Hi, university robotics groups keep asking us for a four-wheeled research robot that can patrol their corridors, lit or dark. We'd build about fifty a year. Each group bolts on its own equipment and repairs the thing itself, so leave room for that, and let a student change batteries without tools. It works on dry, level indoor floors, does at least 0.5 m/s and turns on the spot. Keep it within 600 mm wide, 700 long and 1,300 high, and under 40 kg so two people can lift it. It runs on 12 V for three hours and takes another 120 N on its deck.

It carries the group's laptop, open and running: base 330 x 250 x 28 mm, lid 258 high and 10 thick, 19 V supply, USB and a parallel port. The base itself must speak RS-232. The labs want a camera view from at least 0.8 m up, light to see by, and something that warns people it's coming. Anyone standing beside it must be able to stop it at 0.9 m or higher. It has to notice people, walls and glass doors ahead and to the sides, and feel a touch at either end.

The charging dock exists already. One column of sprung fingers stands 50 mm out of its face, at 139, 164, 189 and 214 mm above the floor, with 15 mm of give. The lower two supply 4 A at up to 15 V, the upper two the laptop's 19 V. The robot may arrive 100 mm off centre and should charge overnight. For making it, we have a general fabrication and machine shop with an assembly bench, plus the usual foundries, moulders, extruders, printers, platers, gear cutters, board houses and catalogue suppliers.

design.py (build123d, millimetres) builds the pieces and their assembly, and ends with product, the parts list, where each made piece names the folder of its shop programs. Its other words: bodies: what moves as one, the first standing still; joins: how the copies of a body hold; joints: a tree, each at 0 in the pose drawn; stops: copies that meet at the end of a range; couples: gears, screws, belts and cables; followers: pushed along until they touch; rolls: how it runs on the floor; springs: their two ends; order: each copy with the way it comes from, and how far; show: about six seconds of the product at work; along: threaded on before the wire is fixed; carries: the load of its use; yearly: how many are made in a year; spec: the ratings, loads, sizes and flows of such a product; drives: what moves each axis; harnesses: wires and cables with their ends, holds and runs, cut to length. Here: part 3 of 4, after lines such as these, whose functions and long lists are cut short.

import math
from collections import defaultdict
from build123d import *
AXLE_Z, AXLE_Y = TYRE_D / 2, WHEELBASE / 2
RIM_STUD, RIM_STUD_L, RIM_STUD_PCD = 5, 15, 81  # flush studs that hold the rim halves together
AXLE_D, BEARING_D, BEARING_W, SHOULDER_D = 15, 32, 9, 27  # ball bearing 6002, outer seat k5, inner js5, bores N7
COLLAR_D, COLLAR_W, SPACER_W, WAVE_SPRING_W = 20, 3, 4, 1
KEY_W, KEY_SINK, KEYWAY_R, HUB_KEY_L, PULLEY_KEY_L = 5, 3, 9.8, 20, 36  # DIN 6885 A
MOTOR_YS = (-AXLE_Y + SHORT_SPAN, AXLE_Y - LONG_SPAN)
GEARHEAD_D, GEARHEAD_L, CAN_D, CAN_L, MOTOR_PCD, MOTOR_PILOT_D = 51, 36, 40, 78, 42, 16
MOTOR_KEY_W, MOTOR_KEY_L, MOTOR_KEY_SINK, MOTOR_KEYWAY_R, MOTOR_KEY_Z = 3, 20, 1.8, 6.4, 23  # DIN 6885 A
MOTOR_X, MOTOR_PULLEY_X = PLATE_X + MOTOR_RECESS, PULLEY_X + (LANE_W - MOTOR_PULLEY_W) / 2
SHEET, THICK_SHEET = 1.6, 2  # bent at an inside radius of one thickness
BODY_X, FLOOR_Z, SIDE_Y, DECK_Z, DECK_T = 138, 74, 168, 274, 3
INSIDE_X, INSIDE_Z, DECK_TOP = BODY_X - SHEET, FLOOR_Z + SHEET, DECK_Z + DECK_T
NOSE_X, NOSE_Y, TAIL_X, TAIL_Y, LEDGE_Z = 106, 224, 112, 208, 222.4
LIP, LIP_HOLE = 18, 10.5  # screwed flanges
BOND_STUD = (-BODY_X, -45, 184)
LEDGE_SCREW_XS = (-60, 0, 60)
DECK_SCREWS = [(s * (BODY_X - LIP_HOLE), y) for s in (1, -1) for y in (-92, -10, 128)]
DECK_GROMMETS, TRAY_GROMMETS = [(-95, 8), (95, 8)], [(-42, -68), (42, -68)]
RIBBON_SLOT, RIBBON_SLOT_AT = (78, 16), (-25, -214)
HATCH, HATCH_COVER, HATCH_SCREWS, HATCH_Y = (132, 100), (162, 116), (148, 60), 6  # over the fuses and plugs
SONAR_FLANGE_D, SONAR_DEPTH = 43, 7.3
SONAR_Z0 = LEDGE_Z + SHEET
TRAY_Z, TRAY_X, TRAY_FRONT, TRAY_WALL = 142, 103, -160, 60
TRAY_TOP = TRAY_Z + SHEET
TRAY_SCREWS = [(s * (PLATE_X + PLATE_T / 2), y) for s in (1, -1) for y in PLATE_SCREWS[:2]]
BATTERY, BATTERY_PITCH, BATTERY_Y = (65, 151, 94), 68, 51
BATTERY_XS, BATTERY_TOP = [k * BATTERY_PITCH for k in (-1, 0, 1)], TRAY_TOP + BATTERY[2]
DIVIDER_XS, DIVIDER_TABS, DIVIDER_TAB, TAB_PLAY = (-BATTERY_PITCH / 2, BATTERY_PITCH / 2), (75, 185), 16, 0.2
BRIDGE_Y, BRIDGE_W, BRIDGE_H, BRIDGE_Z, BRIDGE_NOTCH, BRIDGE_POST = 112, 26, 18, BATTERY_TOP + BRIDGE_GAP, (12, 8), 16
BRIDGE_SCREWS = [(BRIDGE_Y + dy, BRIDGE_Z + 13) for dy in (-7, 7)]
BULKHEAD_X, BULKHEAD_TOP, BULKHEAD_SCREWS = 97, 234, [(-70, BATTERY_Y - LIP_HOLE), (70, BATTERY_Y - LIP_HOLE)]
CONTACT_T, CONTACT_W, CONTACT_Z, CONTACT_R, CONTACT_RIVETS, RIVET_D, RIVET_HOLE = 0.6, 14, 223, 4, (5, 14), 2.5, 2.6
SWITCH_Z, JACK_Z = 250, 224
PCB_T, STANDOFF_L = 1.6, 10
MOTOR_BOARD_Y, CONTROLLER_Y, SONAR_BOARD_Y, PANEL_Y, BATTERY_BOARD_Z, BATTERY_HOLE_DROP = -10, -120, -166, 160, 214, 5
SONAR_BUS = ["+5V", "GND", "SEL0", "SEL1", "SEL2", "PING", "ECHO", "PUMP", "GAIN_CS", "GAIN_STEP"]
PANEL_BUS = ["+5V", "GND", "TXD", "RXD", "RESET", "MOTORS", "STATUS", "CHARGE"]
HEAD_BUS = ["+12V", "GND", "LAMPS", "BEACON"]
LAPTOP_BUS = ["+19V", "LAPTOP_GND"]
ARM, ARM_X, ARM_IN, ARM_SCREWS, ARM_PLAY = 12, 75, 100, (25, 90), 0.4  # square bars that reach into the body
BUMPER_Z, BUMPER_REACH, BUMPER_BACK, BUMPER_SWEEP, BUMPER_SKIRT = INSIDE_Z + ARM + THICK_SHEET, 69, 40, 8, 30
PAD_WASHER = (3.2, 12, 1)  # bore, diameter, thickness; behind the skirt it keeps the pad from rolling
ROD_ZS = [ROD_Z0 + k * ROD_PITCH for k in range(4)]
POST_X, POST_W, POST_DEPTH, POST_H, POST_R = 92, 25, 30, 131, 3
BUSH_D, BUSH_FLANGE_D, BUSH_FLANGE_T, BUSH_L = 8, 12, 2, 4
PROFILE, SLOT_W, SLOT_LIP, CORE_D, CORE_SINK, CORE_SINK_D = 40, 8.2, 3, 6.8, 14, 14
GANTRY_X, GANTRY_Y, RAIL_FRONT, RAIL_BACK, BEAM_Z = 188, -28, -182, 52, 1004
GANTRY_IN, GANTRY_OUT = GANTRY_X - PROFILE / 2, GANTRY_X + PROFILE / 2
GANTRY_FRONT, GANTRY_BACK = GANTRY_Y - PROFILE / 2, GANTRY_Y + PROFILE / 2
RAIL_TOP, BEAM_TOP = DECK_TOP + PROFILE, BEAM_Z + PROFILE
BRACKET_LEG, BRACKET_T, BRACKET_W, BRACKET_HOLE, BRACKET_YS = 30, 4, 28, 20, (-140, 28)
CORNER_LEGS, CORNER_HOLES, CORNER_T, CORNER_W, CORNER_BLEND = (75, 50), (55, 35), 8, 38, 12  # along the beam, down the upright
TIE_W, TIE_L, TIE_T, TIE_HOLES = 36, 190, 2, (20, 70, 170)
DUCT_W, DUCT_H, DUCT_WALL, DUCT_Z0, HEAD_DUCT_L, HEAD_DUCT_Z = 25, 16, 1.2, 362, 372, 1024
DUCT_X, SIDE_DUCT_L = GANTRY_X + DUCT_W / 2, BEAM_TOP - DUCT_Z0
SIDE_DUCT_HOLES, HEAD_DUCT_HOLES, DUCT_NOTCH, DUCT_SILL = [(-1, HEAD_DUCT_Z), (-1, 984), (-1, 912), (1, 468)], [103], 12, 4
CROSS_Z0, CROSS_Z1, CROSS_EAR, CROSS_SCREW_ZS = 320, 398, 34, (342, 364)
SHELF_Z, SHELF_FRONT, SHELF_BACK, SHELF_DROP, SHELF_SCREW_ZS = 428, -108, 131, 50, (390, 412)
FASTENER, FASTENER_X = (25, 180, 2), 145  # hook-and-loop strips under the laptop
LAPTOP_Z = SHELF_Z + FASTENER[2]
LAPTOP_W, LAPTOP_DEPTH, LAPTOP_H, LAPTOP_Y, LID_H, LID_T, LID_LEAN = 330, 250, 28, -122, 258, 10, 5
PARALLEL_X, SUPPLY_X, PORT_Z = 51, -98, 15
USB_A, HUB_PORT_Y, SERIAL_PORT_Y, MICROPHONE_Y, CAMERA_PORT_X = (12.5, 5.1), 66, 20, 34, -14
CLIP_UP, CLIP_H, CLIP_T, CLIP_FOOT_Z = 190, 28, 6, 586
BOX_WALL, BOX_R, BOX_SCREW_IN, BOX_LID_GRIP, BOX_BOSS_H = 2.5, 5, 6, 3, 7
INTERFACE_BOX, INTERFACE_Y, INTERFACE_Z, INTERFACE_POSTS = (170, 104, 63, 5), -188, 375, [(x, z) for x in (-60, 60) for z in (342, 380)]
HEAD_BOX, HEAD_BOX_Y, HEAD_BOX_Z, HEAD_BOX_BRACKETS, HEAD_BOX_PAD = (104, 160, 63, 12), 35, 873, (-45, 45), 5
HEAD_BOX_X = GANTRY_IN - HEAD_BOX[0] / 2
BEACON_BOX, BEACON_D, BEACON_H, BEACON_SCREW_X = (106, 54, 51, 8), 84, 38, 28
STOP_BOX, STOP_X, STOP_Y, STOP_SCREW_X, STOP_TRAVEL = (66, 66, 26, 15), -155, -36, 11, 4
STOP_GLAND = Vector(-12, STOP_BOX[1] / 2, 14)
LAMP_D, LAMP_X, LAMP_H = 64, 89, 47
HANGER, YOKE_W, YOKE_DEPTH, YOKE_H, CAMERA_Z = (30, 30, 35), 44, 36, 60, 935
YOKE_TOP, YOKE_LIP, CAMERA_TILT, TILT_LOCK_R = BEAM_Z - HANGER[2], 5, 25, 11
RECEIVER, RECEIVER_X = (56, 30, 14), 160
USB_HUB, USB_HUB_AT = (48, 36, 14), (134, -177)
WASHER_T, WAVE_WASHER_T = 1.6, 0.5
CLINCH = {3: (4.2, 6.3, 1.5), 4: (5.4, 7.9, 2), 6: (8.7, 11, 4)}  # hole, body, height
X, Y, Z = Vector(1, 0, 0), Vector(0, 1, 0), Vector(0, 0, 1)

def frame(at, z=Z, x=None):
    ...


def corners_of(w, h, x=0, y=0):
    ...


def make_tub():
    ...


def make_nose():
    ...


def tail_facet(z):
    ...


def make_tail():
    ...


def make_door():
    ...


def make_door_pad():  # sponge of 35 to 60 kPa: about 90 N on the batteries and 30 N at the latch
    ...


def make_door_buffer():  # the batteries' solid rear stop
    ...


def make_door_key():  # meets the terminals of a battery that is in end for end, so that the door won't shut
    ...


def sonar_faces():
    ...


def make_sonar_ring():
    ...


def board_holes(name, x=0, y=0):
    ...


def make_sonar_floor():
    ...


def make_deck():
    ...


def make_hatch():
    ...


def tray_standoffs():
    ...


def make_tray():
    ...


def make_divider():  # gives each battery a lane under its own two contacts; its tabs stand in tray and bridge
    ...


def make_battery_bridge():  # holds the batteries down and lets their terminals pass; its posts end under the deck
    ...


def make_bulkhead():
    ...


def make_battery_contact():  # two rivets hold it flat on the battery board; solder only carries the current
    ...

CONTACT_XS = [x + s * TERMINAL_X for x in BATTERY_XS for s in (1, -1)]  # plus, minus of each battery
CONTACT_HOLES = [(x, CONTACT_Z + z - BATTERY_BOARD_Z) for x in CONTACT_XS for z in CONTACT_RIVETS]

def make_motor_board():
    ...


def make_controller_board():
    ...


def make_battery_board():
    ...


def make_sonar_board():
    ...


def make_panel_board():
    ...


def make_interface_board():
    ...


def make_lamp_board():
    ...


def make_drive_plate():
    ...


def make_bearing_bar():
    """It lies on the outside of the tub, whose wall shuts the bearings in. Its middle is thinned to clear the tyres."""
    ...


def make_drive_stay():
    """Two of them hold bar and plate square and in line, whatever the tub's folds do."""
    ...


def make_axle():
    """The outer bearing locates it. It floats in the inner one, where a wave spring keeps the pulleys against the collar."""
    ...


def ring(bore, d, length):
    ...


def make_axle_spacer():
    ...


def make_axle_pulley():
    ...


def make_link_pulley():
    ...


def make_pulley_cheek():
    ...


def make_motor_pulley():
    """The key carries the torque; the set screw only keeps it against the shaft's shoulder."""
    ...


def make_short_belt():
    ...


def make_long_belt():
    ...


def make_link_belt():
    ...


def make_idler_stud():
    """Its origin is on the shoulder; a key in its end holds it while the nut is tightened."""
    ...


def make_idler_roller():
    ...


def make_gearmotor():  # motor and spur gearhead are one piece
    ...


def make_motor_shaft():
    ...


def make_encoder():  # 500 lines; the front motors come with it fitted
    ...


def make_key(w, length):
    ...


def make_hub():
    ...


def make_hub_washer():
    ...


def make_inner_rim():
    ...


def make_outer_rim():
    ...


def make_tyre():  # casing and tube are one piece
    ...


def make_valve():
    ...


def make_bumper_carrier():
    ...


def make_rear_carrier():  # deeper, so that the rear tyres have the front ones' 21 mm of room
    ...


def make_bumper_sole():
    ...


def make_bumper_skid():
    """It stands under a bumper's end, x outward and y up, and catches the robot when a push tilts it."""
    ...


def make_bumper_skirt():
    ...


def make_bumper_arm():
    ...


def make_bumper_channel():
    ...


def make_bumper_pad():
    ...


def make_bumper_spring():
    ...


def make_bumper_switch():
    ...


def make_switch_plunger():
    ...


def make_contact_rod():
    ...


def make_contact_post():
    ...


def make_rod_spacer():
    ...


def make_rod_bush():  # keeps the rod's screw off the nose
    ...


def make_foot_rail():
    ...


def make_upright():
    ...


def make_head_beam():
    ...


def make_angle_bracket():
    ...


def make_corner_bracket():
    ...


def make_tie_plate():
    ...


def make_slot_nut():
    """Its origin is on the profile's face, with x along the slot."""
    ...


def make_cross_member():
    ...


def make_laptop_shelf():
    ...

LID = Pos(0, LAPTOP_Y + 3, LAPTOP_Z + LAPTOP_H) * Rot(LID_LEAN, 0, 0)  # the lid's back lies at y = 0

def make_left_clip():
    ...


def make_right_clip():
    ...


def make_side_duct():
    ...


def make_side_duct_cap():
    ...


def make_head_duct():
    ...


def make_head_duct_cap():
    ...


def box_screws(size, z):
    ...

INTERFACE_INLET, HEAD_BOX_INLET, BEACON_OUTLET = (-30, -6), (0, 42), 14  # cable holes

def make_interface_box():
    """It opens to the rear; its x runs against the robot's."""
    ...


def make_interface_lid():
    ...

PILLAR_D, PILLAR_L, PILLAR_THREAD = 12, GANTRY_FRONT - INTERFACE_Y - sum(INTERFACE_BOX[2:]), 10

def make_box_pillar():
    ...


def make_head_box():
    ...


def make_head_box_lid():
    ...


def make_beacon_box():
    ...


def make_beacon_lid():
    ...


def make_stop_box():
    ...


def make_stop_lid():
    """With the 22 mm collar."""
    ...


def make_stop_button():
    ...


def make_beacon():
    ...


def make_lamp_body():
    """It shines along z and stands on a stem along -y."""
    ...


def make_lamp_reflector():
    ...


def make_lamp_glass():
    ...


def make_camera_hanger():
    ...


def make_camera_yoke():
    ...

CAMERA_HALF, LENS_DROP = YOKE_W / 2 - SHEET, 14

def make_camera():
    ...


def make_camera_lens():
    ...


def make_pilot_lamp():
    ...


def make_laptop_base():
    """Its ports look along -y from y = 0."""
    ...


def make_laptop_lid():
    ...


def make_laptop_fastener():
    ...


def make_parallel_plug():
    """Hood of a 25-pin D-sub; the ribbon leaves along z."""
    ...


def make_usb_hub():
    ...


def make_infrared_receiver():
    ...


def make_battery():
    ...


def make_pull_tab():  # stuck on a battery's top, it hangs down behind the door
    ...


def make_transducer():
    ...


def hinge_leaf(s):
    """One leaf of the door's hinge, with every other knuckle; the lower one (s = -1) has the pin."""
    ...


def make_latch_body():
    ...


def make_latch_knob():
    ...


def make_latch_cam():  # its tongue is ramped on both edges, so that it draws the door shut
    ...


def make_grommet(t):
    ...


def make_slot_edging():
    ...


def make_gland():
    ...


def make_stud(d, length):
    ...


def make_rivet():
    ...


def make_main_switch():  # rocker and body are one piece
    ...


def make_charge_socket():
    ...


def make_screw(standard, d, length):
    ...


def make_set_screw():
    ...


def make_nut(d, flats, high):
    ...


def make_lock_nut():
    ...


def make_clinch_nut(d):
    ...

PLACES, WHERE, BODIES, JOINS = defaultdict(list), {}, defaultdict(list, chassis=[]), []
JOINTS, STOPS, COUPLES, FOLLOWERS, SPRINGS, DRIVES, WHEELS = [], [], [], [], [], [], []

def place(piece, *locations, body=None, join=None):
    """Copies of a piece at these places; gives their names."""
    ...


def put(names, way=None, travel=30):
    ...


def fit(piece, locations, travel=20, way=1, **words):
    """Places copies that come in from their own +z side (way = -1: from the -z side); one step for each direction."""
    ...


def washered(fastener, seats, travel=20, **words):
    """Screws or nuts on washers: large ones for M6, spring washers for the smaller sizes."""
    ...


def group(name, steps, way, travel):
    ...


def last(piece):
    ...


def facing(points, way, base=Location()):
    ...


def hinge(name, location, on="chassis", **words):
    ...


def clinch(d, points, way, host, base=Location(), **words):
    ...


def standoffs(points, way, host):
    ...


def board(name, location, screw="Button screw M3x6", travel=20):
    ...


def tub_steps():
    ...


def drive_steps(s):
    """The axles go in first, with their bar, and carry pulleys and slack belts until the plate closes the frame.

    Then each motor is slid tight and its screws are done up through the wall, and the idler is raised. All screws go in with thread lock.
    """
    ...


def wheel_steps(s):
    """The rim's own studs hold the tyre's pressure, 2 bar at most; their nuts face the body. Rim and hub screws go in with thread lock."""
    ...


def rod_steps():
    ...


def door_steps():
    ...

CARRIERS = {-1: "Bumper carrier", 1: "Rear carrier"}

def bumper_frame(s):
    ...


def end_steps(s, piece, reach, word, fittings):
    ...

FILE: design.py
def tray_steps():
    tray = put(place("Tray", Pos(0, 0, TRAY_Z))) + standoffs([(x, y, TRAY_Z) for x, y in tray_standoffs()], Z, "Tray-1")
    tray += clinch(4, [(x, y, TRAY_Z) for x, y in BULKHEAD_SCREWS], -Z, "Tray-1") + fit("Tray grommet", [Pos(x, y, TRAY_Z) for x, y in TRAY_GROMMETS])
    wall = put(place("Bulkhead", Pos(0, BATTERY_Y, TRAY_TOP))) + standoffs([(x, BATTERY_Y, z) for x, z in board_holes("Battery board", 0, BATTERY_BOARD_Z)], -Y, "Bulkhead-1")
    tray += group("bulkhead", wall, Z, 30) + fit("Button screw M4x6", facing([(x, y, TRAY_TOP + SHEET) for x, y in BULKHEAD_SCREWS], Z))
    at = frame((0, BATTERY_Y - STANDOFF_L, BATTERY_BOARD_Z), -Y, X)
    contacts = put(place("Battery board", at))
    contacts += put(place("Battery contact", *[Pos(x, BATTERY_Y - STANDOFF_L, CONTACT_Z) for x in CONTACT_XS], join=("Battery board-1", "solder")), Y, 8)
    contacts += fit("Contact rivet", [at * Pos(x, y, PCB_T) for x, y in CONTACT_HOLES], 8)
    tray += group("battery board", contacts, -Y, 40) + fit("Button screw M3x6", [at * Pos(x, y, PCB_T) for x, y in board_holes("Battery board")])
    tray += board("Motor board", Pos(0, MOTOR_BOARD_Y, TRAY_Z + STANDOFF_L)) + board("Controller board", Pos(0, CONTROLLER_Y, TRAY_Z + STANDOFF_L))
    tray += fit("Divider", [Pos(x, 0, TRAY_TOP) for x in DIVIDER_XS]) + fit("Battery bridge", [Pos(0, BRIDGE_Y, BRIDGE_Z)], 30)
    for s in (1, -1):
        tray += fit("Tapping screw 2.9x9.5", facing([(s * TRAY_X, y, z) for y, z in BRIDGE_SCREWS], s * X))
    return group("tray", tray, Z, 150) + fit("Button screw M4x10", facing([(x, y, TRAY_TOP) for x, y in TRAY_SCREWS], Z))


def battery_steps():
    steps = []
    for k, x in enumerate(BATTERY_XS, 1):
        at = Pos(x, BATTERY_Y, TRAY_TOP)
        battery = place("Battery", at, join=("Tray-1", "rests"))  # lane, bridge and door shut it in
        steps += group(f"battery {k}", put(battery) + fit("Pull tab", [at], join=(battery[0], "glue")), Y, 170)
    return steps


def sonar_steps():
    # The ring is stitch-welded to its floor from inside (TIG), before coating.
    array = put(place("Sonar floor", Location())) + fit("Sonar ring", [Location()], join=("Sonar floor-1", "weld"))
    array += standoffs([(x, y, LEDGE_Z) for x, y in board_holes("Sonar board", 0, SONAR_BOARD_Y)], Z, "Sonar floor-1")
    array += fit("Transducer", [face.location for face in sonar_faces()], 6, -1, join=("Sonar ring-1", "glue"))
    array += board("Sonar board", Pos(0, SONAR_BOARD_Y, LEDGE_Z + STANDOFF_L))
    return group("sonar array", array, Z, 60) + fit("Button screw M4x6", facing([(x, LIP_HOLE - NOSE_Y, SONAR_Z0) for x in LEDGE_SCREW_XS], Z))


def hatch_screws(z):
    return [(x, y, z) for x, y in corners_of(*HATCH_SCREWS, 0, HATCH_Y)]


def hatch_steps():
    """The hatch stays open until the gantry's three leads are plugged in under it."""
    return fit("Hatch", [Pos(0, HATCH_Y, DECK_TOP)], 10) + fit("Button screw M4x8", facing(hatch_screws(DECK_TOP + THICK_SHEET), Z))


def deck_steps():
    deck = put(place("Deck", Pos(0, 0, DECK_Z))) + clinch(6, [(s * (GANTRY_IN - BRACKET_HOLE), y, DECK_Z) for s in (1, -1) for y in BRACKET_YS], -Z, "Deck-1")
    holes, under = board_holes("Panel board", 0, PANEL_Y), DECK_TOP - STANDOFF_L - PCB_T
    deck += standoffs([(x, y, DECK_TOP) for x, y in holes], -Z, "Deck-1") + fit("Panel board", [Pos(0, PANEL_Y, under)], 20, -1)
    deck += fit("Button screw M3x6", facing([(x, y, under) for x, y in holes], -Z)) + fit("Deck grommet", [Pos(x, y, DECK_Z) for x, y in DECK_GROMMETS])
    deck += fit("Slot edging", [Pos(*RIBBON_SLOT_AT, DECK_Z)]) + clinch(4, hatch_screws(DECK_Z), -Z, "Deck-1")
    return group("deck", deck, Z, 40) + fit("Button screw M4x8", facing([(x, y, DECK_TOP) for x, y in DECK_SCREWS], Z))


def slot_nuts(points, out, along, travel):
    """Nuts that slide into a profile's slot from its end."""
    return put(place("Slot nut", *[frame(p, out, along) for p in points]), along, travel)


def bracket(corner, a, b, second_screw="Button screw M6x12"):
    """An angle bracket with its legs along a and b, and its two screws."""
    at = frame(corner, a.cross(b), a)
    screws = fit("Button screw M6x12", [at * frame((BRACKET_HOLE, BRACKET_T), Y)], 12) + fit(second_screw, [at * frame((BRACKET_T, BRACKET_HOLE), X)], 16)
    return put(place("Angle bracket", at), (a + b).normalized(), 15) + screws


def gantry_side_steps(s):
    x, inner, outer, middle = s * GANTRY_X, s * GANTRY_IN, s * GANTRY_OUT, DECK_TOP + PROFILE / 2
    side = put(place("Upright", Pos(x, GANTRY_Y, RAIL_TOP)))
    side += slot_nuts([(inner, GANTRY_Y, z) for z in (*CROSS_SCREW_ZS, *SHELF_SCREW_ZS, CLIP_FOOT_Z)], -s * X, -Z, 290)
    side += slot_nuts([(inner, GANTRY_Y, BEAM_Z - CORNER_HOLES[1])], -s * X, Z, 55)
    side += slot_nuts([(outer, GANTRY_Y, DECK_TOP + z) for z in TIE_HOLES[1:]], s * X, -Z, 150)
    side += slot_nuts([(x, GANTRY_FRONT, RAIL_TOP + BRACKET_HOLE)], -Y, -Z, 40)
    if s > 0:
        side += slot_nuts([(x, GANTRY_BACK, HEAD_BOX_Z + z) for z in HEAD_BOX_BRACKETS], Y, Z, 190)
    side += put(place("Foot rail", frame((x, RAIL_FRONT, middle), Y, -Z)), -Z) + fit("Cap screw M8x45", [frame((x, GANTRY_Y, DECK_TOP + CORE_SINK), -Z)], 60)
    side += slot_nuts([(inner, y, middle) for y in BRACKET_YS], -s * X, -Y, 230) + slot_nuts([(outer, GANTRY_Y, middle)], s * X, Y, 100)
    side += slot_nuts([(x, GANTRY_FRONT - BRACKET_HOLE, RAIL_TOP)], Z, -Y, 130) + bracket((x, GANTRY_FRONT, RAIL_TOP), -Y, Z)
    side += fit("Tie plate", [frame((outer, GANTRY_Y, DECK_TOP), s * X, s * Y)])
    side += fit("Button screw M6x10", facing([(outer + s * TIE_T, GANTRY_Y, DECK_TOP + z) for z in TIE_HOLES], s * X))
    steps = group("left gantry" if s > 0 else "right gantry", side, Z, 30)
    return steps + [step for y in BRACKET_YS for step in bracket((inner, y, DECK_TOP), -s * X, Z)]


def lid_screws(at, size):
    return fit("Tapping screw 2.9x9.5", [at * Pos(p) for p in box_screws(size, size[2] + BOX_LID_GRIP)], 25)


def between_uprights(heights):
    return [step for s in (1, -1) for step in fit("Button screw M6x10", facing([(s * (GANTRY_IN - THICK_SHEET), GANTRY_Y, z) for z in heights], -s * X))]


INTERFACE_AT, HEAD_BOX_AT = frame((0, INTERFACE_Y, INTERFACE_Z), Y, -X), frame((HEAD_BOX_X, HEAD_BOX_Y, HEAD_BOX_Z), -Y, X)


def interface_steps():
    at, posts = INTERFACE_AT, lambda y: [(x, y, z) for x, z in INTERFACE_POSTS]
    lid = put(place("Interface lid", at * Pos(0, 0, INTERFACE_BOX[2]))) + fit("Box pillar", facing(posts(GANTRY_FRONT - PILLAR_L), Y))
    lid += washered("Button screw M4x10", facing(posts(GANTRY_FRONT - PILLAR_L - BOX_WALL), -Y))
    steps = put(place("Cross member", Pos(0, GANTRY_FRONT)), Y, 60) + between_uprights(CROSS_SCREW_ZS)
    return steps + group("interface lid", lid, -Y, 40) + fit("Button screw M4x10", facing(posts(GANTRY_FRONT + THICK_SHEET), Y))


def head_steps():
    on_top = lambda xs, z=BEAM_TOP: [(x, GANTRY_Y, z) for x in xs]
    stop_xs, beacon_xs = [STOP_X + s * STOP_SCREW_X + 6 for s in (1, -1)], (-BEACON_SCREW_X, BEACON_SCREW_X)
    beam = put(place("Head beam", frame((-GANTRY_OUT, GANTRY_Y, BEAM_Z + PROFILE / 2), X, Z)))
    beam += slot_nuts(on_top([*stop_xs, *beacon_xs, -LAMP_X, LAMP_X]), Z, -X, 320)
    beam += slot_nuts(on_top([CORNER_HOLES[0] - GANTRY_IN, 0, GANTRY_IN - CORNER_HOLES[0]], BEAM_Z), -Z, -X, 380)
    steps = group("head beam", beam, Z, 30) + fit("Cap screw M8x45", facing(on_top((GANTRY_X, -GANTRY_X), BEAM_TOP - CORE_SINK), Z), 60)
    for s in (1, -1):
        corner = frame((s * GANTRY_IN, GANTRY_Y, BEAM_Z), -s * Y, -s * X)
        steps += put(place("Corner bracket", corner), (-s * X - Z).normalized(), 15)
        steps += fit("Button screw M6x16", [corner * frame((CORNER_HOLES[0], CORNER_T), Y), corner * frame((CORNER_T, CORNER_HOLES[1]), X)])
        lamp = frame((s * LAMP_X, GANTRY_Y, BEAM_TOP + LAMP_H), -Y, X)
        # The lamp is screwed into its slot nut until it points ahead; then its nut is run down onto the washer and locks it.
        foot = Pos(s * LAMP_X, GANTRY_Y, BEAM_TOP)
        headlamp = put(place("Headlamp", lamp) + place("Headlamp reflector", lamp) + place("Headlamp glass", lamp))
        headlamp += fit("Nut M6", [foot * Pos(0, 0, WASHER_T)], way=-1)
        steps += fit("Large washer M6", [foot]) + group("left headlamp" if s > 0 else "right headlamp", headlamp, Z, 15)

    at = Pos(STOP_X, STOP_Y, BEAM_TOP)
    button = at * Pos(0, 0, sum(STOP_BOX[2:]) + 5 + STOP_TRAVEL)
    steps += fit("Stop box", [at]) + washered("Button screw M6x12", facing(on_top(stop_xs, BEAM_TOP + BOX_WALL), Z))
    steps += fit("Cable gland", [at * frame(STOP_GLAND, Y)]) + fit("Gland nut", [at * frame(STOP_GLAND - Y * BOX_WALL, -Y, X)], 7)
    steps += put(place("Stop lid", at * Pos(0, 0, STOP_BOX[2])) + place("Stop button", button, body="stop button"), Z) + lid_screws(at, STOP_BOX)
    JOINTS.append({"name": "stop button", "type": "slide", "on": "chassis", "moves": "stop button", "at": tuple(button.position), "axis": (0, 0, -1),
                   "range": [0, STOP_TRAVEL], "holds_by": ["Stop button-1", "Stop lid-1"]})
    STOPS.append({"joint": "stop button", "at": STOP_TRAVEL, "between": ["Stop button-1", "Stop lid-1"]})

    at, top = Pos(0, GANTRY_Y, BEAM_TOP), sum(BEACON_BOX[2:])
    lid = put(place("Beacon lid", at * Pos(0, 0, BEACON_BOX[2]))) + fit("Beacon", [at * Pos(0, 0, top)])
    lid += washered("Button screw M4x10", facing(on_top(beacon_xs, BEAM_TOP + top - BOX_WALL), -Z))
    steps += fit("Beacon box", [at]) + washered("Button screw M6x12", facing(on_top(beacon_xs, BEAM_TOP + BOX_WALL), Z))
    steps += group("beacon", lid, Z, 30) + lid_screws(at, BEACON_BOX)

    steps += put(place("Head box", HEAD_BOX_AT), -X)
    for z in (HEAD_BOX_Z + z for z in HEAD_BOX_BRACKETS):
        seat = frame((GANTRY_IN - HEAD_BOX_PAD, GANTRY_BACK + BRACKET_HOLE, z), -X)
        steps += bracket((GANTRY_IN, GANTRY_BACK, z), X, Y, "Button screw M6x16") + washered("Nut M6", [seat], 12)
    steps += board("Lamp board", HEAD_BOX_AT * Pos(0, 0, BOX_WALL + BOX_BOSS_H), "Tapping screw 2.9x9.5", 70)

    at = Pos(0, GANTRY_Y, YOKE_TOP)
    steps += fit("Camera hanger", [at], 20, -1) + fit("Camera yoke", [at], 20, -1) + fit("Cap screw M6x45", [at * frame((0, 0, -SHEET), -Z)], 50)
    at, body = Pos(0, GANTRY_Y, CAMERA_Z), "camera tilt"
    camera = place("Camera", at, body=body) + place("Camera lens", at * frame((0, -21, -LENS_DROP), -Y), body=body) + place("Camera lamp", at * frame((0, 0, -32), -Z), body=body)
    seats = [at * frame((s * YOKE_W / 2, 0, z), s * X) for s, z in ((1, 0), (-1, 0), (1, -TILT_LOCK_R))]
    steps += put(camera, -Y, 50) + washered("Button screw M3x6", seats, 10, body=body)
    hinge(body, at * frame((0, 0, 0), X), range=[-CAMERA_TILT, CAMERA_TILT], holds_by=["Camera-1", "Camera yoke-1"])
    STOPS.extend({"joint": body, "at": s * CAMERA_TILT, "between": [last("Button screw M3x6"), "Camera yoke-1"]} for s in (1, -1))

    steps += fit("Infrared receiver", [Pos(RECEIVER_X, GANTRY_Y, BEAM_TOP)], join=("Head beam-1", "glue"))
    steps += put(place("Side duct", frame((DUCT_X, GANTRY_FRONT, DUCT_Z0), Z, -X), join=("Upright-1", "glue")), -Y)
    return steps + put(place("Head duct", frame((-HEAD_DUCT_L / 2, GANTRY_FRONT, HEAD_DUCT_Z), X, Z), join=("Head beam-1", "glue")), -Y)


PARALLEL_PLUG_AT = Vector(PARALLEL_X, LAPTOP_Y, LAPTOP_Z + PORT_Z)


def laptop_steps():
    steps = put(place("Laptop shelf", Pos(0, 0, SHELF_Z)), Z, 60) + between_uprights(SHELF_SCREW_ZS)
    strips = place("Laptop fastener", *[Pos(s * FASTENER_X, LAPTOP_Y + LAPTOP_DEPTH / 2, SHELF_Z) for s in (1, -1)], join=("Laptop shelf-1", "glue"))
    steps += put(strips, Z) + put(place("Laptop base", Pos(0, LAPTOP_Y, LAPTOP_Z)) + place("Laptop lid", LID), Z, 40)
    JOINS.extend(["Laptop base-1", strip, "rests"] for strip in strips)  # hook and loop holds it there
    for s, piece in ((1, "Left clip"), (-1, "Right clip")):
        steps += [{"put": place(piece, Pos(s * GANTRY_IN, GANTRY_Y, CLIP_FOOT_Z)), "path": [tuple(Plane(LID).z_dir * 160), (0, -200, 0)]}]
        seat = frame((s * (GANTRY_IN - CLIP_T), GANTRY_Y, CLIP_FOOT_Z), -s * X)
        steps += washered("Button screw M6x16", [seat])
    steps += fit("Parallel plug", [frame(PARALLEL_PLUG_AT, -Y, X)], join=("Laptop base-1", "press"))
    at = Pos(*USB_HUB_AT, DECK_TOP)
    return steps + put(place("USB hub", at, join=("Deck-1", "glue")) + place("USB hub lamp", at * Pos(10, -3, USB_HUB[2])), Z)


def cover_steps():
    seat = INTERFACE_AT * Pos(0, 0, BOX_WALL + BOX_BOSS_H + PCB_T)
    box = put(place("Interface box", INTERFACE_AT)) + fit("Interface board", [seat * Rot(0, 180, 0)], 70, -1)
    box += fit("Tapping screw 2.9x9.5", [seat * Pos(x, y) for x, y in board_holes("Interface board")])
    steps = group("interface box", box, -Y, 40) + lid_screws(INTERFACE_AT, INTERFACE_BOX)
    steps += fit("Head box lid", [HEAD_BOX_AT * Pos(0, 0, HEAD_BOX[2])]) + lid_screws(HEAD_BOX_AT, HEAD_BOX)
    for piece in ("Side duct", "Head duct"):
        steps += put(place(piece + " cap", WHERE[last(piece)], join=(last(piece), "snap")), -Y)
    return steps


ORDER = tub_steps() + drive_steps(1) + drive_steps(-1) + tray_steps() + end_steps(-1, "Nose", NOSE_Y, "front", rod_steps)
ORDER += battery_steps() + end_steps(1, "Tail", TAIL_Y, "rear", door_steps) + sonar_steps() + wheel_steps(1) + wheel_steps(-1) + deck_steps()
ORDER += gantry_side_steps(1) + gantry_side_steps(-1) + interface_steps() + head_steps() + hatch_steps() + laptop_steps() + cover_steps()


# ======== Wiring
# Rails: VBAT 12 V from three batteries, fused 10 A each, to the motor board. The main switch works relay K1, which gives +12V, 3 A.
#   From it come +5V and, through the stop button, the precharge and the coil of relay K2, which gives VMOT, 12 V 25 A.
#   The stop button also disables both bridges, and the controller reads it. The sonar board makes its own 200 V.
# Motors: 3 A each, fused 7.5 A each, two on each MOSFET bridge, which chops at 11.4 A.
#   Encoders (by two counter chips), bumper switches, sonar and panel go to the controller.
# Headlamps and beacon: lamp board, by the head cable from the interface board, which also reads the infrared receiver.
# Charging: a regulated lead-acid charger outside gives 4 A up to 15 V, and 14 V on float, to the lower two rods or the rear socket;
#   behind the diodes that is 14.6 and 13.7 V. The upper two rods bring the laptop's 19 V.
# Every lead between body and deck has a plug under the hatch or at the deck.

HARNESSES, MOUNT_H = [], 4.5  # a cable mount holds the bundle this far off the sheet
COLOURS = ("red", "black", "white", "yellow", "green", "blue", "brown", "orange", "violet", "grey")

CUT_LENGTHS = {  # free lengths from end to hold to end; 0 in the duct
    "Left front motor": [125], "Left rear motor": [65, 165], "Right rear motor": [65, 54, 165], "Right front motor": [130], "Left encoder": [120],
    "Right encoder": [155], "Battery": [55], "Drive ribbon": [50], "Front bumper": [50, 38, 45, 38, 50, 80, 95, 80, 95, 41, 155],
    "Rear bumper": [50, 38, 45, 38, 50, 80, 95, 80, 95, 61, 111, 111, 107, 165], "Transducer 1": [100], "Transducer 2": [85], "Transducer 3": [70],
    "Transducer 4": [65], "Transducer 5": [65], "Transducer 6": [70], "Transducer 7": [85], "Transducer 8": [100], "Sonar": [130], "Panel": [285],
    "Body bond": [100], "Main switch": [85, 71, 155], "Charge socket": [85, 71, 265], "Charging rods": [155, 91, 135],
    "Stop button": [45, 135, 121, 121, 121, 121, 130, 315], "Head supply": [180, 235], "Head cable": [305, 0, 265],
    "Infrared receiver": [150, 0, 325], "Left headlamp": [185, 0, 235], "Right headlamp": [115, 170, 195], "Beacon": [205, 155], "Camera": [270, 0, 265],
    "Microphone": [220, 146, 0, 220], "USB hub": [475], "Host serial": [405], "Laptop rods": [155, 135], "Laptop supply": [425], "Parallel ribbon": [235, 90],
}


def socket(board_name, ref, **words):
    return {"board": board_name + " board-1", "ref": ref, **words}


def end(copy, by, at, out, **words):
    return {"on": copy, "by": by, "at": tuple(at), "out": tuple(out), **words}


def taped(copy, at, along, **words):
    return {"by": "tape", "on": copy, "at": tuple(at), "along": tuple(along), **words}


def runs_of(lengths, stations, holds, **words):
    """Ends by name, holds and points in turn, with the cut lengths between them. The stretch in the duct is a run of its own."""
    via = []
    for station in stations[:-1]:
        if isinstance(station, dict):
            holds[label := f"h{len(holds) + 1}"] = station
            station = label
        via += [station, next(lengths, 0)] if isinstance(station, str) else [list(station)]
    via.append(stations[-1])
    if ducted := [via.index(label) for label, hold in holds.items() if hold.get("on") == "Side duct-1"]:
        entry, leave = ducted
        return [{"via": via[:entry + 1], **words}, {"via": via[entry:leave + 1], "in": "Side duct-1", **words}, {"via": via[leave:], **words}]
    return [{"via": via, **words}]


def wires(nets, size, amps=0.05):
    return {"wires": [[net, f"a.{k}", f"b.{k}", f"{size} {colour}", amps] for k, (net, colour) in enumerate(zip(nets, COLOURS), 1)]}


def cable(kind, nets=(), amps=0.3, **words):
    cores = {"cores": [[net, str(k), str(k), colour, amps] for k, (net, colour) in enumerate(zip(nets, COLOURS), 1)]} if nets else {"amps": amps}
    return {"cables": [{"kind": kind, "from": "a", "to": "b", **cores, **words}]}


def lead(name, after, a, way, b, contents, **words):
    holds = {}
    runs = runs_of(iter(CUT_LENGTHS.get(name, ())), ["a", *way, "b"], holds, **words)
    HARNESSES.append({"name": name, "after": after, "ends": {"a": a, "b": b}, "holds": holds, "runs": runs, **contents})


def wire_drives():
    tail, near, far = MOTOR_X - GEARHEAD_L - CAN_L, MOTOR_YS[1], MOTOR_YS[0]
    slant, under = lambda s: Vector(0, s * 0.8, 0.6), lambda x, y: taped("Tray-1", (x, y, TRAY_Z - MOUNT_H), Y)
    motors = [("Left front", 1, Vector(tail + 10, far, AXLE_Z) + slant(1) * CAN_D / 2, slant(1), [(-26, -57, 130), (-38, -66, 134), (-38, -69, 150), (-40, -69, 178), (-47, -54, 188)], 2),
              ("Left rear", 2, (tail, near, AXLE_Z + 8), -X, [(-42, 18, 130), under(-44, -16), (-44, -54, 130), (-44, -62, 150), (-46, -60, 190), (-48, -44, 200)], 1),
              ("Right rear", 3, (-tail, -far, AXLE_Z + 8), X, [(42, 70, 130), under(44, 36), under(44, -16), (44, -54, 131), (44, -62, 150), (46, -60, 190), (48, -44, 200)], 3),
              ("Right front", 4, Vector(-tail - 10, -near, AXLE_Z) + slant(-1) * CAN_D / 2, slant(-1), [(24, -56, 131), (36, -67, 134), (38, -69, 150), (40, -69, 178), (47, -54, 188)], 4)]
    for corner, k, at, out, way, n in motors:
        lead(corner + " motor", "@tray", end(f"Gearmotor-{k}", "lead", at, out), way, socket("Motor", f"J{3 + n}", keyed="by label"), wires([f"FUSED{n}", f"M{corner[0]}B"], "AWG18 silicone", 5.7))
    for k, word, s, y in ((1, "Left", -1, far), (2, "Right", 1, -near)):
        way = [(s * 56, y, 122), *[(52, -48, 134)] * (s > 0), (s * 46, -73, 136), (s * 45, -73, 150), (s * 48, -76, 174), (s * 54, -86, 180)]
        lead(word + " encoder", "@tray", end(f"Encoder-{k}", "lead", (s * (16 - tail), y, AXLE_Z), s * X), way,
             socket("Controller", f"J{k + 1}", keyed="by label"), wires(["+5V", "GND", f"ENC_{word[0]}A", f"ENC_{word[0]}B"], "AWG26"), cover="twisted")
    feed = {"wires": [[net, f"a.{k}", f"b.{k}", "AWG14 silicone " + colour, 15] for k, (net, colour) in enumerate([("VBAT", "red")] * 2 + [("GND", "black")] * 2, 1)]}
    lead("Battery", "@tray", socket("Battery", "J4"), [(0, -8, 214), (0, -22, 204)], socket("Motor", "J1"), feed)
    lead("Drive ribbon", "@tray", socket("Motor", "J11", exit=tuple(-Y)), [(0, -68, 172)], socket("Controller", "J1", exit=tuple(Y)), cable("ribbon 16-way"))


def wire_bumper(s, word, first, ref, way):
    at, plate = bumper_frame(s), last(CARRIERS[s])
    fitted = f"@{word.lower()} bumper"  # the trunk is laid in the empty tub, and finished then
    under = lambda x, y, along: taped(plate, (at * Pos(x, y, BUMPER_Z - THICK_SHEET - MOUNT_H)).position, along, after=fitted)
    ends = {"b": socket("Controller", ref, after=fitted)}
    on_arm = lambda k, x: taped(f"Bumper arm-{k + 2 * (s > 0)}", (at * Pos(x, -38, INSIDE_Z - 2)).position, X, after=fitted)
    holds = {"t1": under(-150, -50, X), "t2": on_arm(1, -ARM_X), "t3": under(0, -14, Y), "t4": on_arm(2, ARM_X), "t5": under(150, -50, X)}
    for k in range(5):
        switch, inward = Plane(WHERE[f"Bumper switch-{first + k}"]), (k == 0) - (k == 4)
        tabs, out = ((10 * inward, 0, -11), switch.x_dir * inward) if inward else ((0, 0, -14), -switch.z_dir)
        ends[f"s{k + 1}"] = end(f"Bumper switch-{first + k}", "solder", switch.from_local_coords(tabs), out, row=tuple(Z), pitch=3, after=fitted)
    lengths = iter(CUT_LENGTHS.get(word + " bumper", ()))
    legs = [*[[f"s{k}", f"t{k}"] for k in range(1, 6)], ["t1", "t2"], ["t2", "t3"], ["t5", "t4"], ["t4", "t3"]]
    runs = [run for leg in legs for run in runs_of(lengths, leg, holds)] + runs_of(lengths, ["t3", *way, "b"], holds, cover="braid")
    signals = [[f"{word.upper()}{k}", f"s{k}.1", f"b.{k}", "AWG26 " + COLOURS[k + 1], 0.01] for k in range(1, 6)]
    ground = [["GND", a + ".2", b, "AWG26 black", 0.01] for a, b in (("s3", "s2.2"), ("s2", "s1.2"), ("s1", "s4.2"), ("s4", "s5.2"), ("s5", "b.6"))]
    HARNESSES.append({"name": word + " bumper", "after": "Tub-1", "ends": ends, "holds": holds, "runs": runs, "wires": signals + ground})


def rod_rings(first, s):
    """Ring terminals under the screws of two rods."""
    points = [(s * POST_X, SHEET + BUSH_FLANGE_T - NOSE_Y, z) for z in ROD_ZS[first:first + 2]]
    return end(f"Cap screw M4x45-{2 * first + 1 + (s < 0)}", "ring M4", points[0], -s * X, row=tuple(Y), pins={"1": points[1], "2": points[0]})


def laptop_inline(out, other):  # under the hatch
    return {"by": "XT30", "at": (-54, -36, 238), "out": tuple(out), "row": tuple(X), "mates": other + ".b"}


def wire_body():
    floor = lambda x, y: taped("Tub-1", (x, y, INSIDE_Z + MOUNT_H), Y)
    wall = lambda s, y, z: taped("Tub-1", (s * (INSIDE_X - MOUNT_H), y, z), Y)
    wire_bumper(-1, "Front", 1, "J4", [floor(0, -200), (-6, -174, 100), (-10, -170, 168), (-10, -156, 180)])
    wire_bumper(1, "Rear", 6, "J5", [floor(0, 180), floor(0, 70), floor(0, -40), floor(-12, -145), (-36, -172, 100), (-48, -170, 168), (-48, -156, 180)])
    for k, face in enumerate(sonar_faces(), 1):
        lead(f"Transducer {k}", "@sonar array", end(f"Transducer-{k}", "solder", face.from_local_coords((0, 0, -SONAR_DEPTH)), -face.z_dir), [face.from_local_coords((0, 2, -30))],
             socket("Sonar", f"J{k}", keyed="by label"), wires(["PULSE", f"RETURN{k}"], "AWG26 PTFE"), cover="twisted")
    lead("Sonar", "@sonar array", socket("Sonar", "J9"), [(26, -134, 256), (26, -120, 245), (26, -112, 190)], socket("Controller", "J6"), wires(SONAR_BUS, "AWG26"))
    lead("Panel", "@sonar array", socket("Controller", "J7"), [(26, -90, 200), (14, -40, 250), (6, 40, 266), (0, 100, 268)], socket("Panel", "J2"), cable("8x0.14 cable", PANEL_BUS, 0.05))
    hole = Vector(*board_holes("Motor board", 0, MOTOR_BOARD_Y)[0], TRAY_Z + STANDOFF_L + PCB_T)
    screw = next(name for name, at in WHERE.items() if (at.position - hole).length < 0.1)
    lead("Body bond", "@tray", end(screw, "ring M3", hole, -X, row=tuple(Z)), [(-104, -42, 170), (-120, -10, 184), (-133, -16, 184)],
         end("Bond stud-1", "ring M4", Vector(BOND_STUD) + X * SHEET, Y, row=tuple(X)), {"wires": [["GND", "a.1", "b.1", "AWG16 silicone black", 0.1]]})
    switch, jack = tail_facet(SWITCH_Z), tail_facet(JACK_Z)
    lead("Main switch", "@tail", end("Main switch-1", "solder", switch.from_local_coords((0, 0, -17.1)), -switch.z_dir), [(108, 160, 252), wall(1, 110, 250), wall(1, 40, 250), (104, 4, 228), (60, 14, 192)],
         socket("Motor", "J2"), wires(["KEY", "ON"], "AWG22", 0.1))
    lead("Charge socket", "@tail", end("Charge socket-1", "solder", jack.from_local_coords((0, 0, -13)), -jack.z_dir), [(108, 165, 224), wall(1, 110, 228), wall(1, 40, 228), (104, 0, 208), (40, 2, 192), (0, 6, 190), (-56, 8, 194)],
         socket("Motor", "J9", keyed="by label"), wires(["JACK", "GND"], "AWG20", 4))
    lead("Charging rods", "@nose", rod_rings(0, -1), [(-66, -205, 160), (-90, -175, 188), wall(-1, -120, 200), wall(-1, -30, 200), (-100, 12, 202), (-60, 18, 198)],
         socket("Motor", "J10", keyed="by label"), wires(["RODS", "GND"], "AWG18", 4))
    lead("Laptop rods", "@nose", rod_rings(2, -1), [(-60, -205, 202), (-90, -170, 208), wall(-1, -120, 212), (-118, -84, 220), (-70, -72, 234)],
         laptop_inline(-Y, "Laptop supply"), wires(LAPTOP_BUS, "AWG20", 3.4))


def wire_gantry():
    in_duct = lambda dx, z, d: taped("Side duct-1", (DUCT_X + dx, GANTRY_FRONT - DUCT_WALL - d / 2 - 0.2, z), Z)
    on_upright = lambda y, z: taped("Upright-2", (-GANTRY_OUT - 2.6, y, z), Z)
    behind_beam = lambda x: taped("Head beam-1", (x, GANTRY_BACK + 2.2, BEAM_Z + 9), Z)
    inlet = lambda dx, dy: [(HEAD_BOX_X + dx, HEAD_BOX_Y - HEAD_BOX_INLET[1] + dy, HEAD_BOX_Z + HEAD_BOX[1] / 2 + dz) for dz in (12, -12)]
    through_deck = lambda s, dx: [(DECK_GROMMETS[s > 0][0] + dx, DECK_GROMMETS[0][1], z) for z in (DECK_TOP + 8, DECK_Z - 12)]
    port_z, side = LAPTOP_Z + PORT_Z, LAPTOP_W / 2

    gland = WHERE["Cable gland-1"].position
    lead("Stop button", "Gland nut-1", end("Stop box-1", "screw", (gland.X, STOP_Y - 2, gland.Z), Y),
         [{"by": "Cable gland-1", "at": tuple(gland + Y * 12), "along": tuple(Y)}, (-180, 34, 1048), (-203, 18, 1022), *[on_upright(-17, z) for z in range(980, 499, -120)], (-208, 2, 440),
          taped("Upright-2", (-199, GANTRY_BACK + 2.6, 380), Z), (-170, 4, 335), (-118, 8, 312), *through_deck(-1, -4), (-88, 0, 222), (-48, 12, 196)],
         socket("Motor", "J3"), cable("2x0.2 cable", ["+12V", "GO"], 0.1, d=4.4))
    lead("Head supply", "@interface lid", socket("Interface", "J3"), [(30, -115, 352), (50, -96, 310), taped("Deck-1", (78, -66, DECK_TOP + MOUNT_H), (0.5, 1, 0)), (92, -14, 296), *through_deck(1, 0), (48, 12, 202)],
         socket("Motor", "J8", keyed="by label"), wires(["+12V", "GND"], "AWG22", 1.9), cover="twisted")
    lead("Head cable", "Head duct-1", socket("Interface", "J4"),
         [(30, -112, 368), (50, -92, 361), (130, -90, 345), (172, -72, 340), (193, -58, 352), in_duct(-2, 400, 5.2), in_duct(-2, 945, 5.2), (186, -57, 984), (140, -52, 990), *inlet(4, -5), (130, -12, 890)],
         socket("Lamp", "J1"), cable("4x0.34 cable", HEAD_BUS, 1.9))
    lead("Infrared receiver", "Head duct-1", end("Infrared receiver-1", "lead", (RECEIVER_X + 18, GANTRY_Y, BEAM_TOP + RECEIVER[2]), Z),
         [(186, -34, 1088), (204, -48, 1082), in_duct(8, 1000, 3.5), in_duct(8, 400, 3.5), (207, -60, 350), (180, -84, 350), (130, -100, 362), (84, -102, 392), (46, -102, 394), (30, -122, 386)],
         socket("Interface", "J5", keyed="by label"), cable("white 3x0.14 cable", ["+5V", "GND", "DOCK"], 0.05))
    lamp_back = lambda k, s: end(f"Headlamp-{k}", "lead", (s * LAMP_X, GANTRY_Y + 34, BEAM_TOP + LAMP_H), Y)
    lamp_cable = cable("2x0.25 cable", ["+12V", "LAMPS_ON"], 0.85, d=3.8)
    lead("Left headlamp", "Head duct-1", lamp_back(1, 1),
         [(102, 26, 1080), (124, 6, 1058), (140, -26, 1064), (166, -52, 1072), in_duct(-2, 1040, 3.8), in_duct(-2, 1010, 3.8), (186, -53, 987), (146, -53, 996), (122, -30, 994), *inlet(5, 3)],
         socket("Lamp", "J2", keyed="by label"), lamp_cable)
    lead("Right headlamp", "Head duct-1", lamp_back(2, -1), [(-80, 24, 1075), behind_beam(-48), (-14, 0, 970), (36, 0, 972), behind_beam(66), (84, -2, 1034), (104, -4, 1000), *inlet(-5, -3)],
         socket("Lamp", "J3", keyed="by label"), lamp_cable)
    lead("Beacon", "Head duct-1", end("Beacon-1", "lead", (0, GANTRY_Y, BEAM_TOP + sum(BEACON_BOX[2:])), -Z),
         [(0, -22, BEAM_TOP + 22), (0, 0, BEAM_TOP + BEACON_OUTLET), (30, 16, 1058), (84, 4, 1050), behind_beam(100), *inlet(-3, 5), (100, -6, 900)], socket("Lamp", "J4", keyed="by label"), cable("2x0.25 cable", ["+12V", "BEACON_ON"], 0.2, d=3.8))

    camera_front = lambda z: end("Camera-1", "lead", (13, GANTRY_Y - 13, z), (0.6, -0.8, 0))
    lead("Camera", "USB hub-1", camera_front(924), [(26, -60, 914), (60, -64, 906), (110, -62, 916), (154, -60, 924), (186, -58, 912), in_duct(-7.5, 860, 3), in_duct(-7.5, 400, 3),
                                                    (200, -62, 352), (228, -78, 345), (232, -100, 330), (190, -112, 324), (130, -118, 296)],
         end("USB hub-1", "USB-A", (USB_HUB_AT[0] + CAMERA_PORT_X, USB_HUB_AT[1] + USB_HUB[1] / 2, DECK_TOP + 7), Y, row=tuple(X)), cable("black USB cable", d=3))
    lead("Microphone", "USB hub-1", camera_front(938), [(26, -60, 930), (60, -70, 921), (105, -70, 920), (128, -64, 948), (106, -55, 990),
                                                        taped("Head duct-1", (HEAD_DUCT_HOLES[0], GANTRY_FRONT - DUCT_SILL - 1.5, HEAD_DUCT_Z - DUCT_W / 2), Z), (120, -54, 1030), (186, -55, HEAD_DUCT_Z),
                                                        in_duct(3.5, 980, 2.6), in_duct(3.5, 520, 2.6), (214, -58, 468), (248, -46, 462), (240, 0, 446), (215, 30, 445)],
         end("Laptop base-1", "jack", (side, MICROPHONE_Y, port_z), X), cable("black audio cable", amps=0.01, d=2.6))
    lead("USB hub", "USB hub-1", end("USB hub-1", "lead", (USB_HUB_AT[0] - USB_HUB[0] / 2, USB_HUB_AT[1], DECK_TOP + 7), -X),
         [(92, -160, 296), (120, -130, 345), (200, -90, 388), (255, -66, 397), (278, -40, 406), (268, 6, 424), (238, 56, 442)],
         end("Laptop base-1", "USB-A", (side, HUB_PORT_Y, port_z), X, row=tuple(Y)), cable("white USB cable", d=4, amps=0.5))
    lead("Host serial", "USB hub-1", end("Laptop base-1", "USB-A", (-side, SERIAL_PORT_Y, port_z), -X, row=tuple(Y)),
         [(-222, 16, 450), (-242, 14, 430), (-220, 18, 408), (-170, 50, 385), (-60, 150, 370)], socket("Panel", "J1"), cable("black USB to RS-232 cable", d=3.5, amps=0.05))
    lead("Laptop supply", "Head duct-1", end("Laptop base-1", "barrel", (SUPPLY_X, LAPTOP_Y, port_z), -Y, after="USB hub-1"),
         [(-102, -168, 425), (-104, -160, 340), (-100, -90, 296), (-92, -16, 298), *through_deck(-1, 4), (-78, 10, 238), (-56, -4, 236)],
         laptop_inline(Y, "Laptop rods"), cable("2x0.5 cable", LAPTOP_BUS, 3.4, d=4.6))

    lead("Parallel ribbon", "USB hub-1", end("Laptop base-1", "D-sub 25", PARALLEL_PLUG_AT - Y * 38, -Y, drawn="Parallel plug-1", row=tuple(X)),
         [(52, -190, 438), (56, -212, 396), (54, -234, 340), (44, -236, 296), taped("Deck-1", (30, -204, DECK_TOP + 2), (-0.3, 1, 0), row=(1, 0.3, 0)), (16, -170, 296)], socket("Interface", "J2", exit=tuple(-Z)), cable("ribbon 26-way", amps=0.05))
    x, y = RIBBON_SLOT_AT
    lead("User ribbon", "@interface box", socket("Interface", "J1", exit=tuple(-X)),
         [(-140, -191, INTERFACE_Z), (-140, -191, 310), (-104, -191, 310), (-62, y, 310), (x, y, 310), (x, y, 266), (x, -96, 266), (x, -96, 166)], socket("Controller", "J8", exit=tuple(Y), after="@tray"),
         cable("beige ribbon 50-way", amps=0.1), dressed=True)


wire_drives()
wire_body()
wire_gantry()


def copies(piece, shape):
    return [location * shape for location in PLACES[piece]]


if __name__ == "__main__":
    assembly = Compound(children=[
        *copies("Tub", make_tub()),  # Tub
        *copies("Nose", make_nose()),  # Nose
        *copies("Tail", make_tail()),  # Tail
        *copies("Door", make_door()),  # Door
        *copies("Door pad", make_door_pad()),  # Door pad
        *copies("Door buffer", make_door_buffer()),  # Door buffer
        *copies("Door key", make_door_key()),  # Door key
        *copies("Sonar ring", make_sonar_ring()),  # Sonar ring
        *copies("Sonar floor", make_sonar_floor()),  # Sonar floor
        *copies("Deck", make_deck()),  # Deck
        *copies("Hatch", make_hatch()),  # Hatch
        *copies("Tray", make_tray()),  # Tray
        *copies("Divider", make_divider()),  # Divider
        *copies("Battery bridge", make_battery_bridge()),  # Battery bridge
        *copies("Bulkhead", make_bulkhead()),  # Bulkhead
        *copies("Battery contact", make_battery_contact()),  # Battery contact
        *copies("Motor board", make_motor_board()),  # Motor board
        *copies("Controller board", make_controller_board()),  # Controller board
        *copies("Battery board", make_battery_board()),  # Battery board
        *copies("Sonar board", make_sonar_board()),  # Sonar board
        *copies("Panel board", make_panel_board()),  # Panel board
        *copies("Interface board", make_interface_board()),  # Interface board
        *copies("Lamp board", make_lamp_board()),  # Lamp board
        *copies("Drive plate", make_drive_plate()),  # Drive plate
        *copies("Bearing bar", make_bearing_bar()),  # Bearing bar
        *copies("Drive stay", make_drive_stay()),  # Drive stay
        *copies("Axle", make_axle()),  # Axle
        *copies("Axle spacer", make_axle_spacer()),  # Axle spacer
        *copies("Pulley cheek", make_pulley_cheek()),  # Pulley cheek
        *copies("Link pulley", make_link_pulley()),  # Link pulley
        *copies("Axle pulley", make_axle_pulley()),  # Axle pulley
        *copies("Motor pulley", make_motor_pulley()),  # Motor pulley
        *copies("Hub", make_hub()),  # Hub
        *copies("Hub washer", make_hub_washer()),  # Hub washer
        *copies("Inner rim", make_inner_rim()),  # Inner rim
        *copies("Outer rim", make_outer_rim()),  # Outer rim
        *copies("Bumper carrier", make_bumper_carrier()),  # Bumper carrier
        *copies("Rear carrier", make_rear_carrier()),  # Rear carrier
        *copies("Bumper sole", make_bumper_sole()),  # Bumper sole
        *copies("Bumper skid", make_bumper_skid()),  # Bumper skid
        *copies("Bumper skirt", make_bumper_skirt()),  # Bumper skirt
        *copies("Bumper arm", make_bumper_arm()),  # Bumper arm
        *copies("Bumper channel", make_bumper_channel()),  # Bumper channel
        *copies("Bumper pad", make_bumper_pad()),  # Bumper pad
        *copies("Bumper spring", make_bumper_spring()),  # Bumper spring
        *copies("Contact rod", make_contact_rod()),  # Contact rod
        *copies("Contact post", make_contact_post()),  # Contact post
        *copies("Rod spacer", make_rod_spacer()),  # Rod spacer
        *copies("Rod bush", make_rod_bush()),  # Rod bush
        *copies("Foot rail", make_foot_rail()),  # Foot rail
        *copies("Upright", make_upright()),  # Upright
        *copies("Head beam", make_head_beam()),  # Head beam
        *copies("Angle bracket", make_angle_bracket()),  # Angle bracket
        *copies("Corner bracket", make_corner_bracket()),  # Corner bracket
        *copies("Tie plate", make_tie_plate()),  # Tie plate
        *copies("Cross member", make_cross_member()),  # Cross member
        *copies("Laptop shelf", make_laptop_shelf()),  # Laptop shelf
        *copies("Left clip", make_left_clip()),  # Left clip
        *copies("Right clip", make_right_clip()),  # Right clip
        *copies("Side duct", make_side_duct()),  # Side duct
        *copies("Side duct cap", make_side_duct_cap()),  # Side duct cap
        *copies("Head duct", make_head_duct()),  # Head duct
        *copies("Head duct cap", make_head_duct_cap()),  # Head duct cap
        *copies("Interface box", make_interface_box()),  # Interface box
        *copies("Interface lid", make_interface_lid()),  # Interface lid
        *copies("Head box", make_head_box()),  # Head box
        *copies("Head box lid", make_head_box_lid()),  # Head box lid
        *copies("Beacon box", make_beacon_box()),  # Beacon box
        *copies("Beacon lid", make_beacon_lid()),  # Beacon lid
        *copies("Box pillar", make_box_pillar()),  # Box pillar
        *copies("Camera hanger", make_camera_hanger()),  # Camera hanger
        *copies("Camera yoke", make_camera_yoke()),  # Camera yoke
        *copies("Gearmotor", make_gearmotor()),  # Gearmotor
        *copies("Gearmotor shaft", make_motor_shaft()),  # Gearmotor shaft
        *copies("Encoder", make_encoder()),  # Encoder
        *copies("Short belt", make_short_belt()),  # Short belt
        *copies("Long belt", make_long_belt()),  # Long belt
        *copies("Link belt", make_link_belt()),  # Link belt
        *copies("Idler stud", make_idler_stud()),  # Idler stud
        *copies("Idler roller", make_idler_roller()),  # Idler roller
        *copies("Bearing outer ring", ring(21, BEARING_D, BEARING_W)),  # Bearing outer ring
        *copies("Bearing inner ring", ring(AXLE_D, 20.4, BEARING_W)),  # Bearing inner ring
        *copies("Key", make_key(KEY_W, HUB_KEY_L)),  # Key
        *copies("Pulley key", make_key(KEY_W, PULLEY_KEY_L)),  # Pulley key
        *copies("Motor key", make_key(MOTOR_KEY_W, MOTOR_KEY_L)),  # Motor key
        *copies("Wave spring", ring(15.3, COLLAR_D, WAVE_SPRING_W)),  # Wave spring
        *copies("Tyre", make_tyre()),  # Tyre
        *copies("Valve", make_valve()),  # Valve
        *copies("Battery", make_battery()),  # Battery
        *copies("Pull tab", make_pull_tab()),  # Pull tab
        *copies("Transducer", make_transducer()),  # Transducer
        *copies("Bumper switch", make_bumper_switch()),  # Bumper switch
        *copies("Switch plunger", make_switch_plunger()),  # Switch plunger
        *copies("Hinge body leaf", hinge_leaf(-1)),  # Hinge body leaf
        *copies("Hinge door leaf", hinge_leaf(1)),  # Hinge door leaf
        *copies("Latch body", make_latch_body()),  # Latch body
        *copies("Latch knob", make_latch_knob()),  # Latch knob
        *copies("Latch cam", make_latch_cam()),  # Latch cam
        *copies("Main switch", make_main_switch()),  # Main switch
        *copies("Charge socket", make_charge_socket()),  # Charge socket
        *copies("Tray grommet", make_grommet(SHEET)),  # Tray grommet
        *copies("Deck grommet", make_grommet(DECK_T)),  # Deck grommet
        *copies("Slot edging", make_slot_edging()),  # Slot edging
        *copies("Cable gland", make_gland()),  # Cable gland
        *copies("Gland nut", make_nut(12, 17, 5)),  # Gland nut
        *copies("Laptop fastener", make_laptop_fastener()),  # Laptop fastener
        *copies("Stop box", make_stop_box()),  # Stop box
        *copies("Stop lid", make_stop_lid()),  # Stop lid
        *copies("Stop button", make_stop_button()),  # Stop button
        *copies("Beacon", make_beacon()),  # Beacon
        *copies("Headlamp", make_lamp_body()),  # Headlamp
        *copies("Headlamp reflector", make_lamp_reflector()),  # Headlamp reflector
        *copies("Headlamp glass", make_lamp_glass()),  # Headlamp glass
        *copies("Camera", make_camera()),  # Camera
        *copies("Camera lens", make_camera_lens()),  # Camera lens
        *copies("Camera lamp", make_pilot_lamp()),  # Camera lamp
        *copies("Laptop base", make_laptop_base()),  # Laptop base
        *copies("Laptop lid", make_laptop_lid()),  # Laptop lid
        *copies("Parallel plug", make_parallel_plug()),  # Parallel plug
        *copies("USB hub", make_usb_hub()),  # USB hub
        *copies("USB hub lamp", make_pilot_lamp()),  # USB hub lamp
        *copies("Infrared receiver", make_infrared_receiver()),  # Infrared receiver
        *copies("Slot nut", make_slot_nut()),  # Slot nut
        *copies("Button screw M3x6", make_screw("ISO7380", 3, 6)),  # Button screw M3x6
        *copies("Button screw M4x6", make_screw("ISO7380", 4, 6)),  # Button screw M4x6
        *copies("Button screw M4x8", make_screw("ISO7380", 4, 8)),  # Button screw M4x8
        *copies("Button screw M4x10", make_screw("ISO7380", 4, 10)),  # Button screw M4x10
        *copies("Button screw M6x10", make_screw("ISO7380", 6, 10)),  # Button screw M6x10
        *copies("Button screw M6x12", make_screw("ISO7380", 6, 12)),  # Button screw M6x12
        *copies("Button screw M6x16", make_screw("ISO7380", 6, 16)),  # Button screw M6x16
        *copies("Cap screw M4x10", make_screw("ISO4762", 4, 10)),  # Cap screw M4x10
        *copies("Cap screw M4x45", make_screw("ISO4762", 4, 45)),  # Cap screw M4x45
        *copies("Cap screw M6x45", make_screw("ISO4762", 6, 45)),  # Cap screw M6x45
        *copies("Cap screw M8x45", make_screw("ISO4762", 8, 45)),  # Cap screw M8x45
        *copies("Cap screw M5x65", make_screw("ISO4762", 5, 65)),  # Cap screw M5x65
        *copies("Tapping screw 2.9x9.5", make_screw("TAPPING", 2.9, 9.5)),  # Tapping screw 2.9x9.5
        *copies("Set screw M4x6", make_set_screw()),  # Set screw M4x6
        *copies("Wave washer M3", ring(3.2, 7, WAVE_WASHER_T)),  # Wave washer M3
        *copies("Wave washer M4", ring(4.3, 9, WAVE_WASHER_T)),  # Wave washer M4
        *copies("Bond stud", make_stud(4, 10)),  # Bond stud
        *copies("Rim stud", make_stud(RIM_STUD, RIM_STUD_L)),  # Rim stud
        *copies("Lock nut M5", make_lock_nut()),  # Lock nut M5
        *copies("Contact rivet", make_rivet()),  # Contact rivet
        *copies("Pad washer", ring(*PAD_WASHER)),  # Pad washer
        *copies("Nut M4", make_nut(4, 7, 3.2)),  # Nut M4
        *copies("Large washer M6", ring(6.4, 18, WASHER_T)),  # Large washer M6
        *copies("Nut M6", make_nut(6, 10, 5.2)),  # Nut M6
        *copies("Thin nut M8", make_nut(8, 13, 4)),  # Thin nut M8
        *copies("Thin nut M10", make_nut(10, 16, 5)),  # Thin nut M10
        *copies("Clinch nut M3", make_clinch_nut(3)),  # Clinch nut M3
        *copies("Clinch nut M4", make_clinch_nut(4)),  # Clinch nut M4
        *copies("Clinch nut M6", make_clinch_nut(6)),  # Clinch nut M6
        *copies("Standoff M3x10", ring(3, CLINCH[3][0], STANDOFF_L)),  # Standoff M3x10
        *copies("Standoff M3x16", ring(3, CLINCH[3][0], 16)),  # Standoff M3x16
    ])


def made(folder, material, finish, **words):
    return {"folder": folder, "material": material, "finish": finish, **words}


def unit(name, finish, grams, **words):
    return {"bought": name, "finish": finish, "grams": grams, **words}


def tapped(d, pitch, start, way, length, male=False):
    return {"male": male, "d": d, "pitch": pitch, "from": tuple(Vector(start)), "to": tuple(Vector(start) + way * length)}


SHEET_ALLOY, BAR_ALLOY, PROFILE_ALLOY = "aluminium 5052-H32", "aluminium 6061-T6", "aluminium 6063-T6"
RED, LIGHT_RED, BLACK, YELLOW, PALE, BRIGHT = "#a01820 paint", "#c8362c paint", "black paint", "#e09a10 paint", "#d2d2cc plastic", "aluminium"
GEARMOTOR = "DC gear motor 12 V 3 A, brushed, 0.7 ohm, 65.5:1, 75 rpm free, 3.4 N m, 10 mm keyed shaft"
IDLER = "toothed idler pulley HTD 5M, 20 teeth, 18 wide, on two ball bearings, M6 stud"
DOOR_HINGE, LATCH = "steel piano hinge 40 x 180 x 1.5", "quarter-turn wing latch with detent, M10"
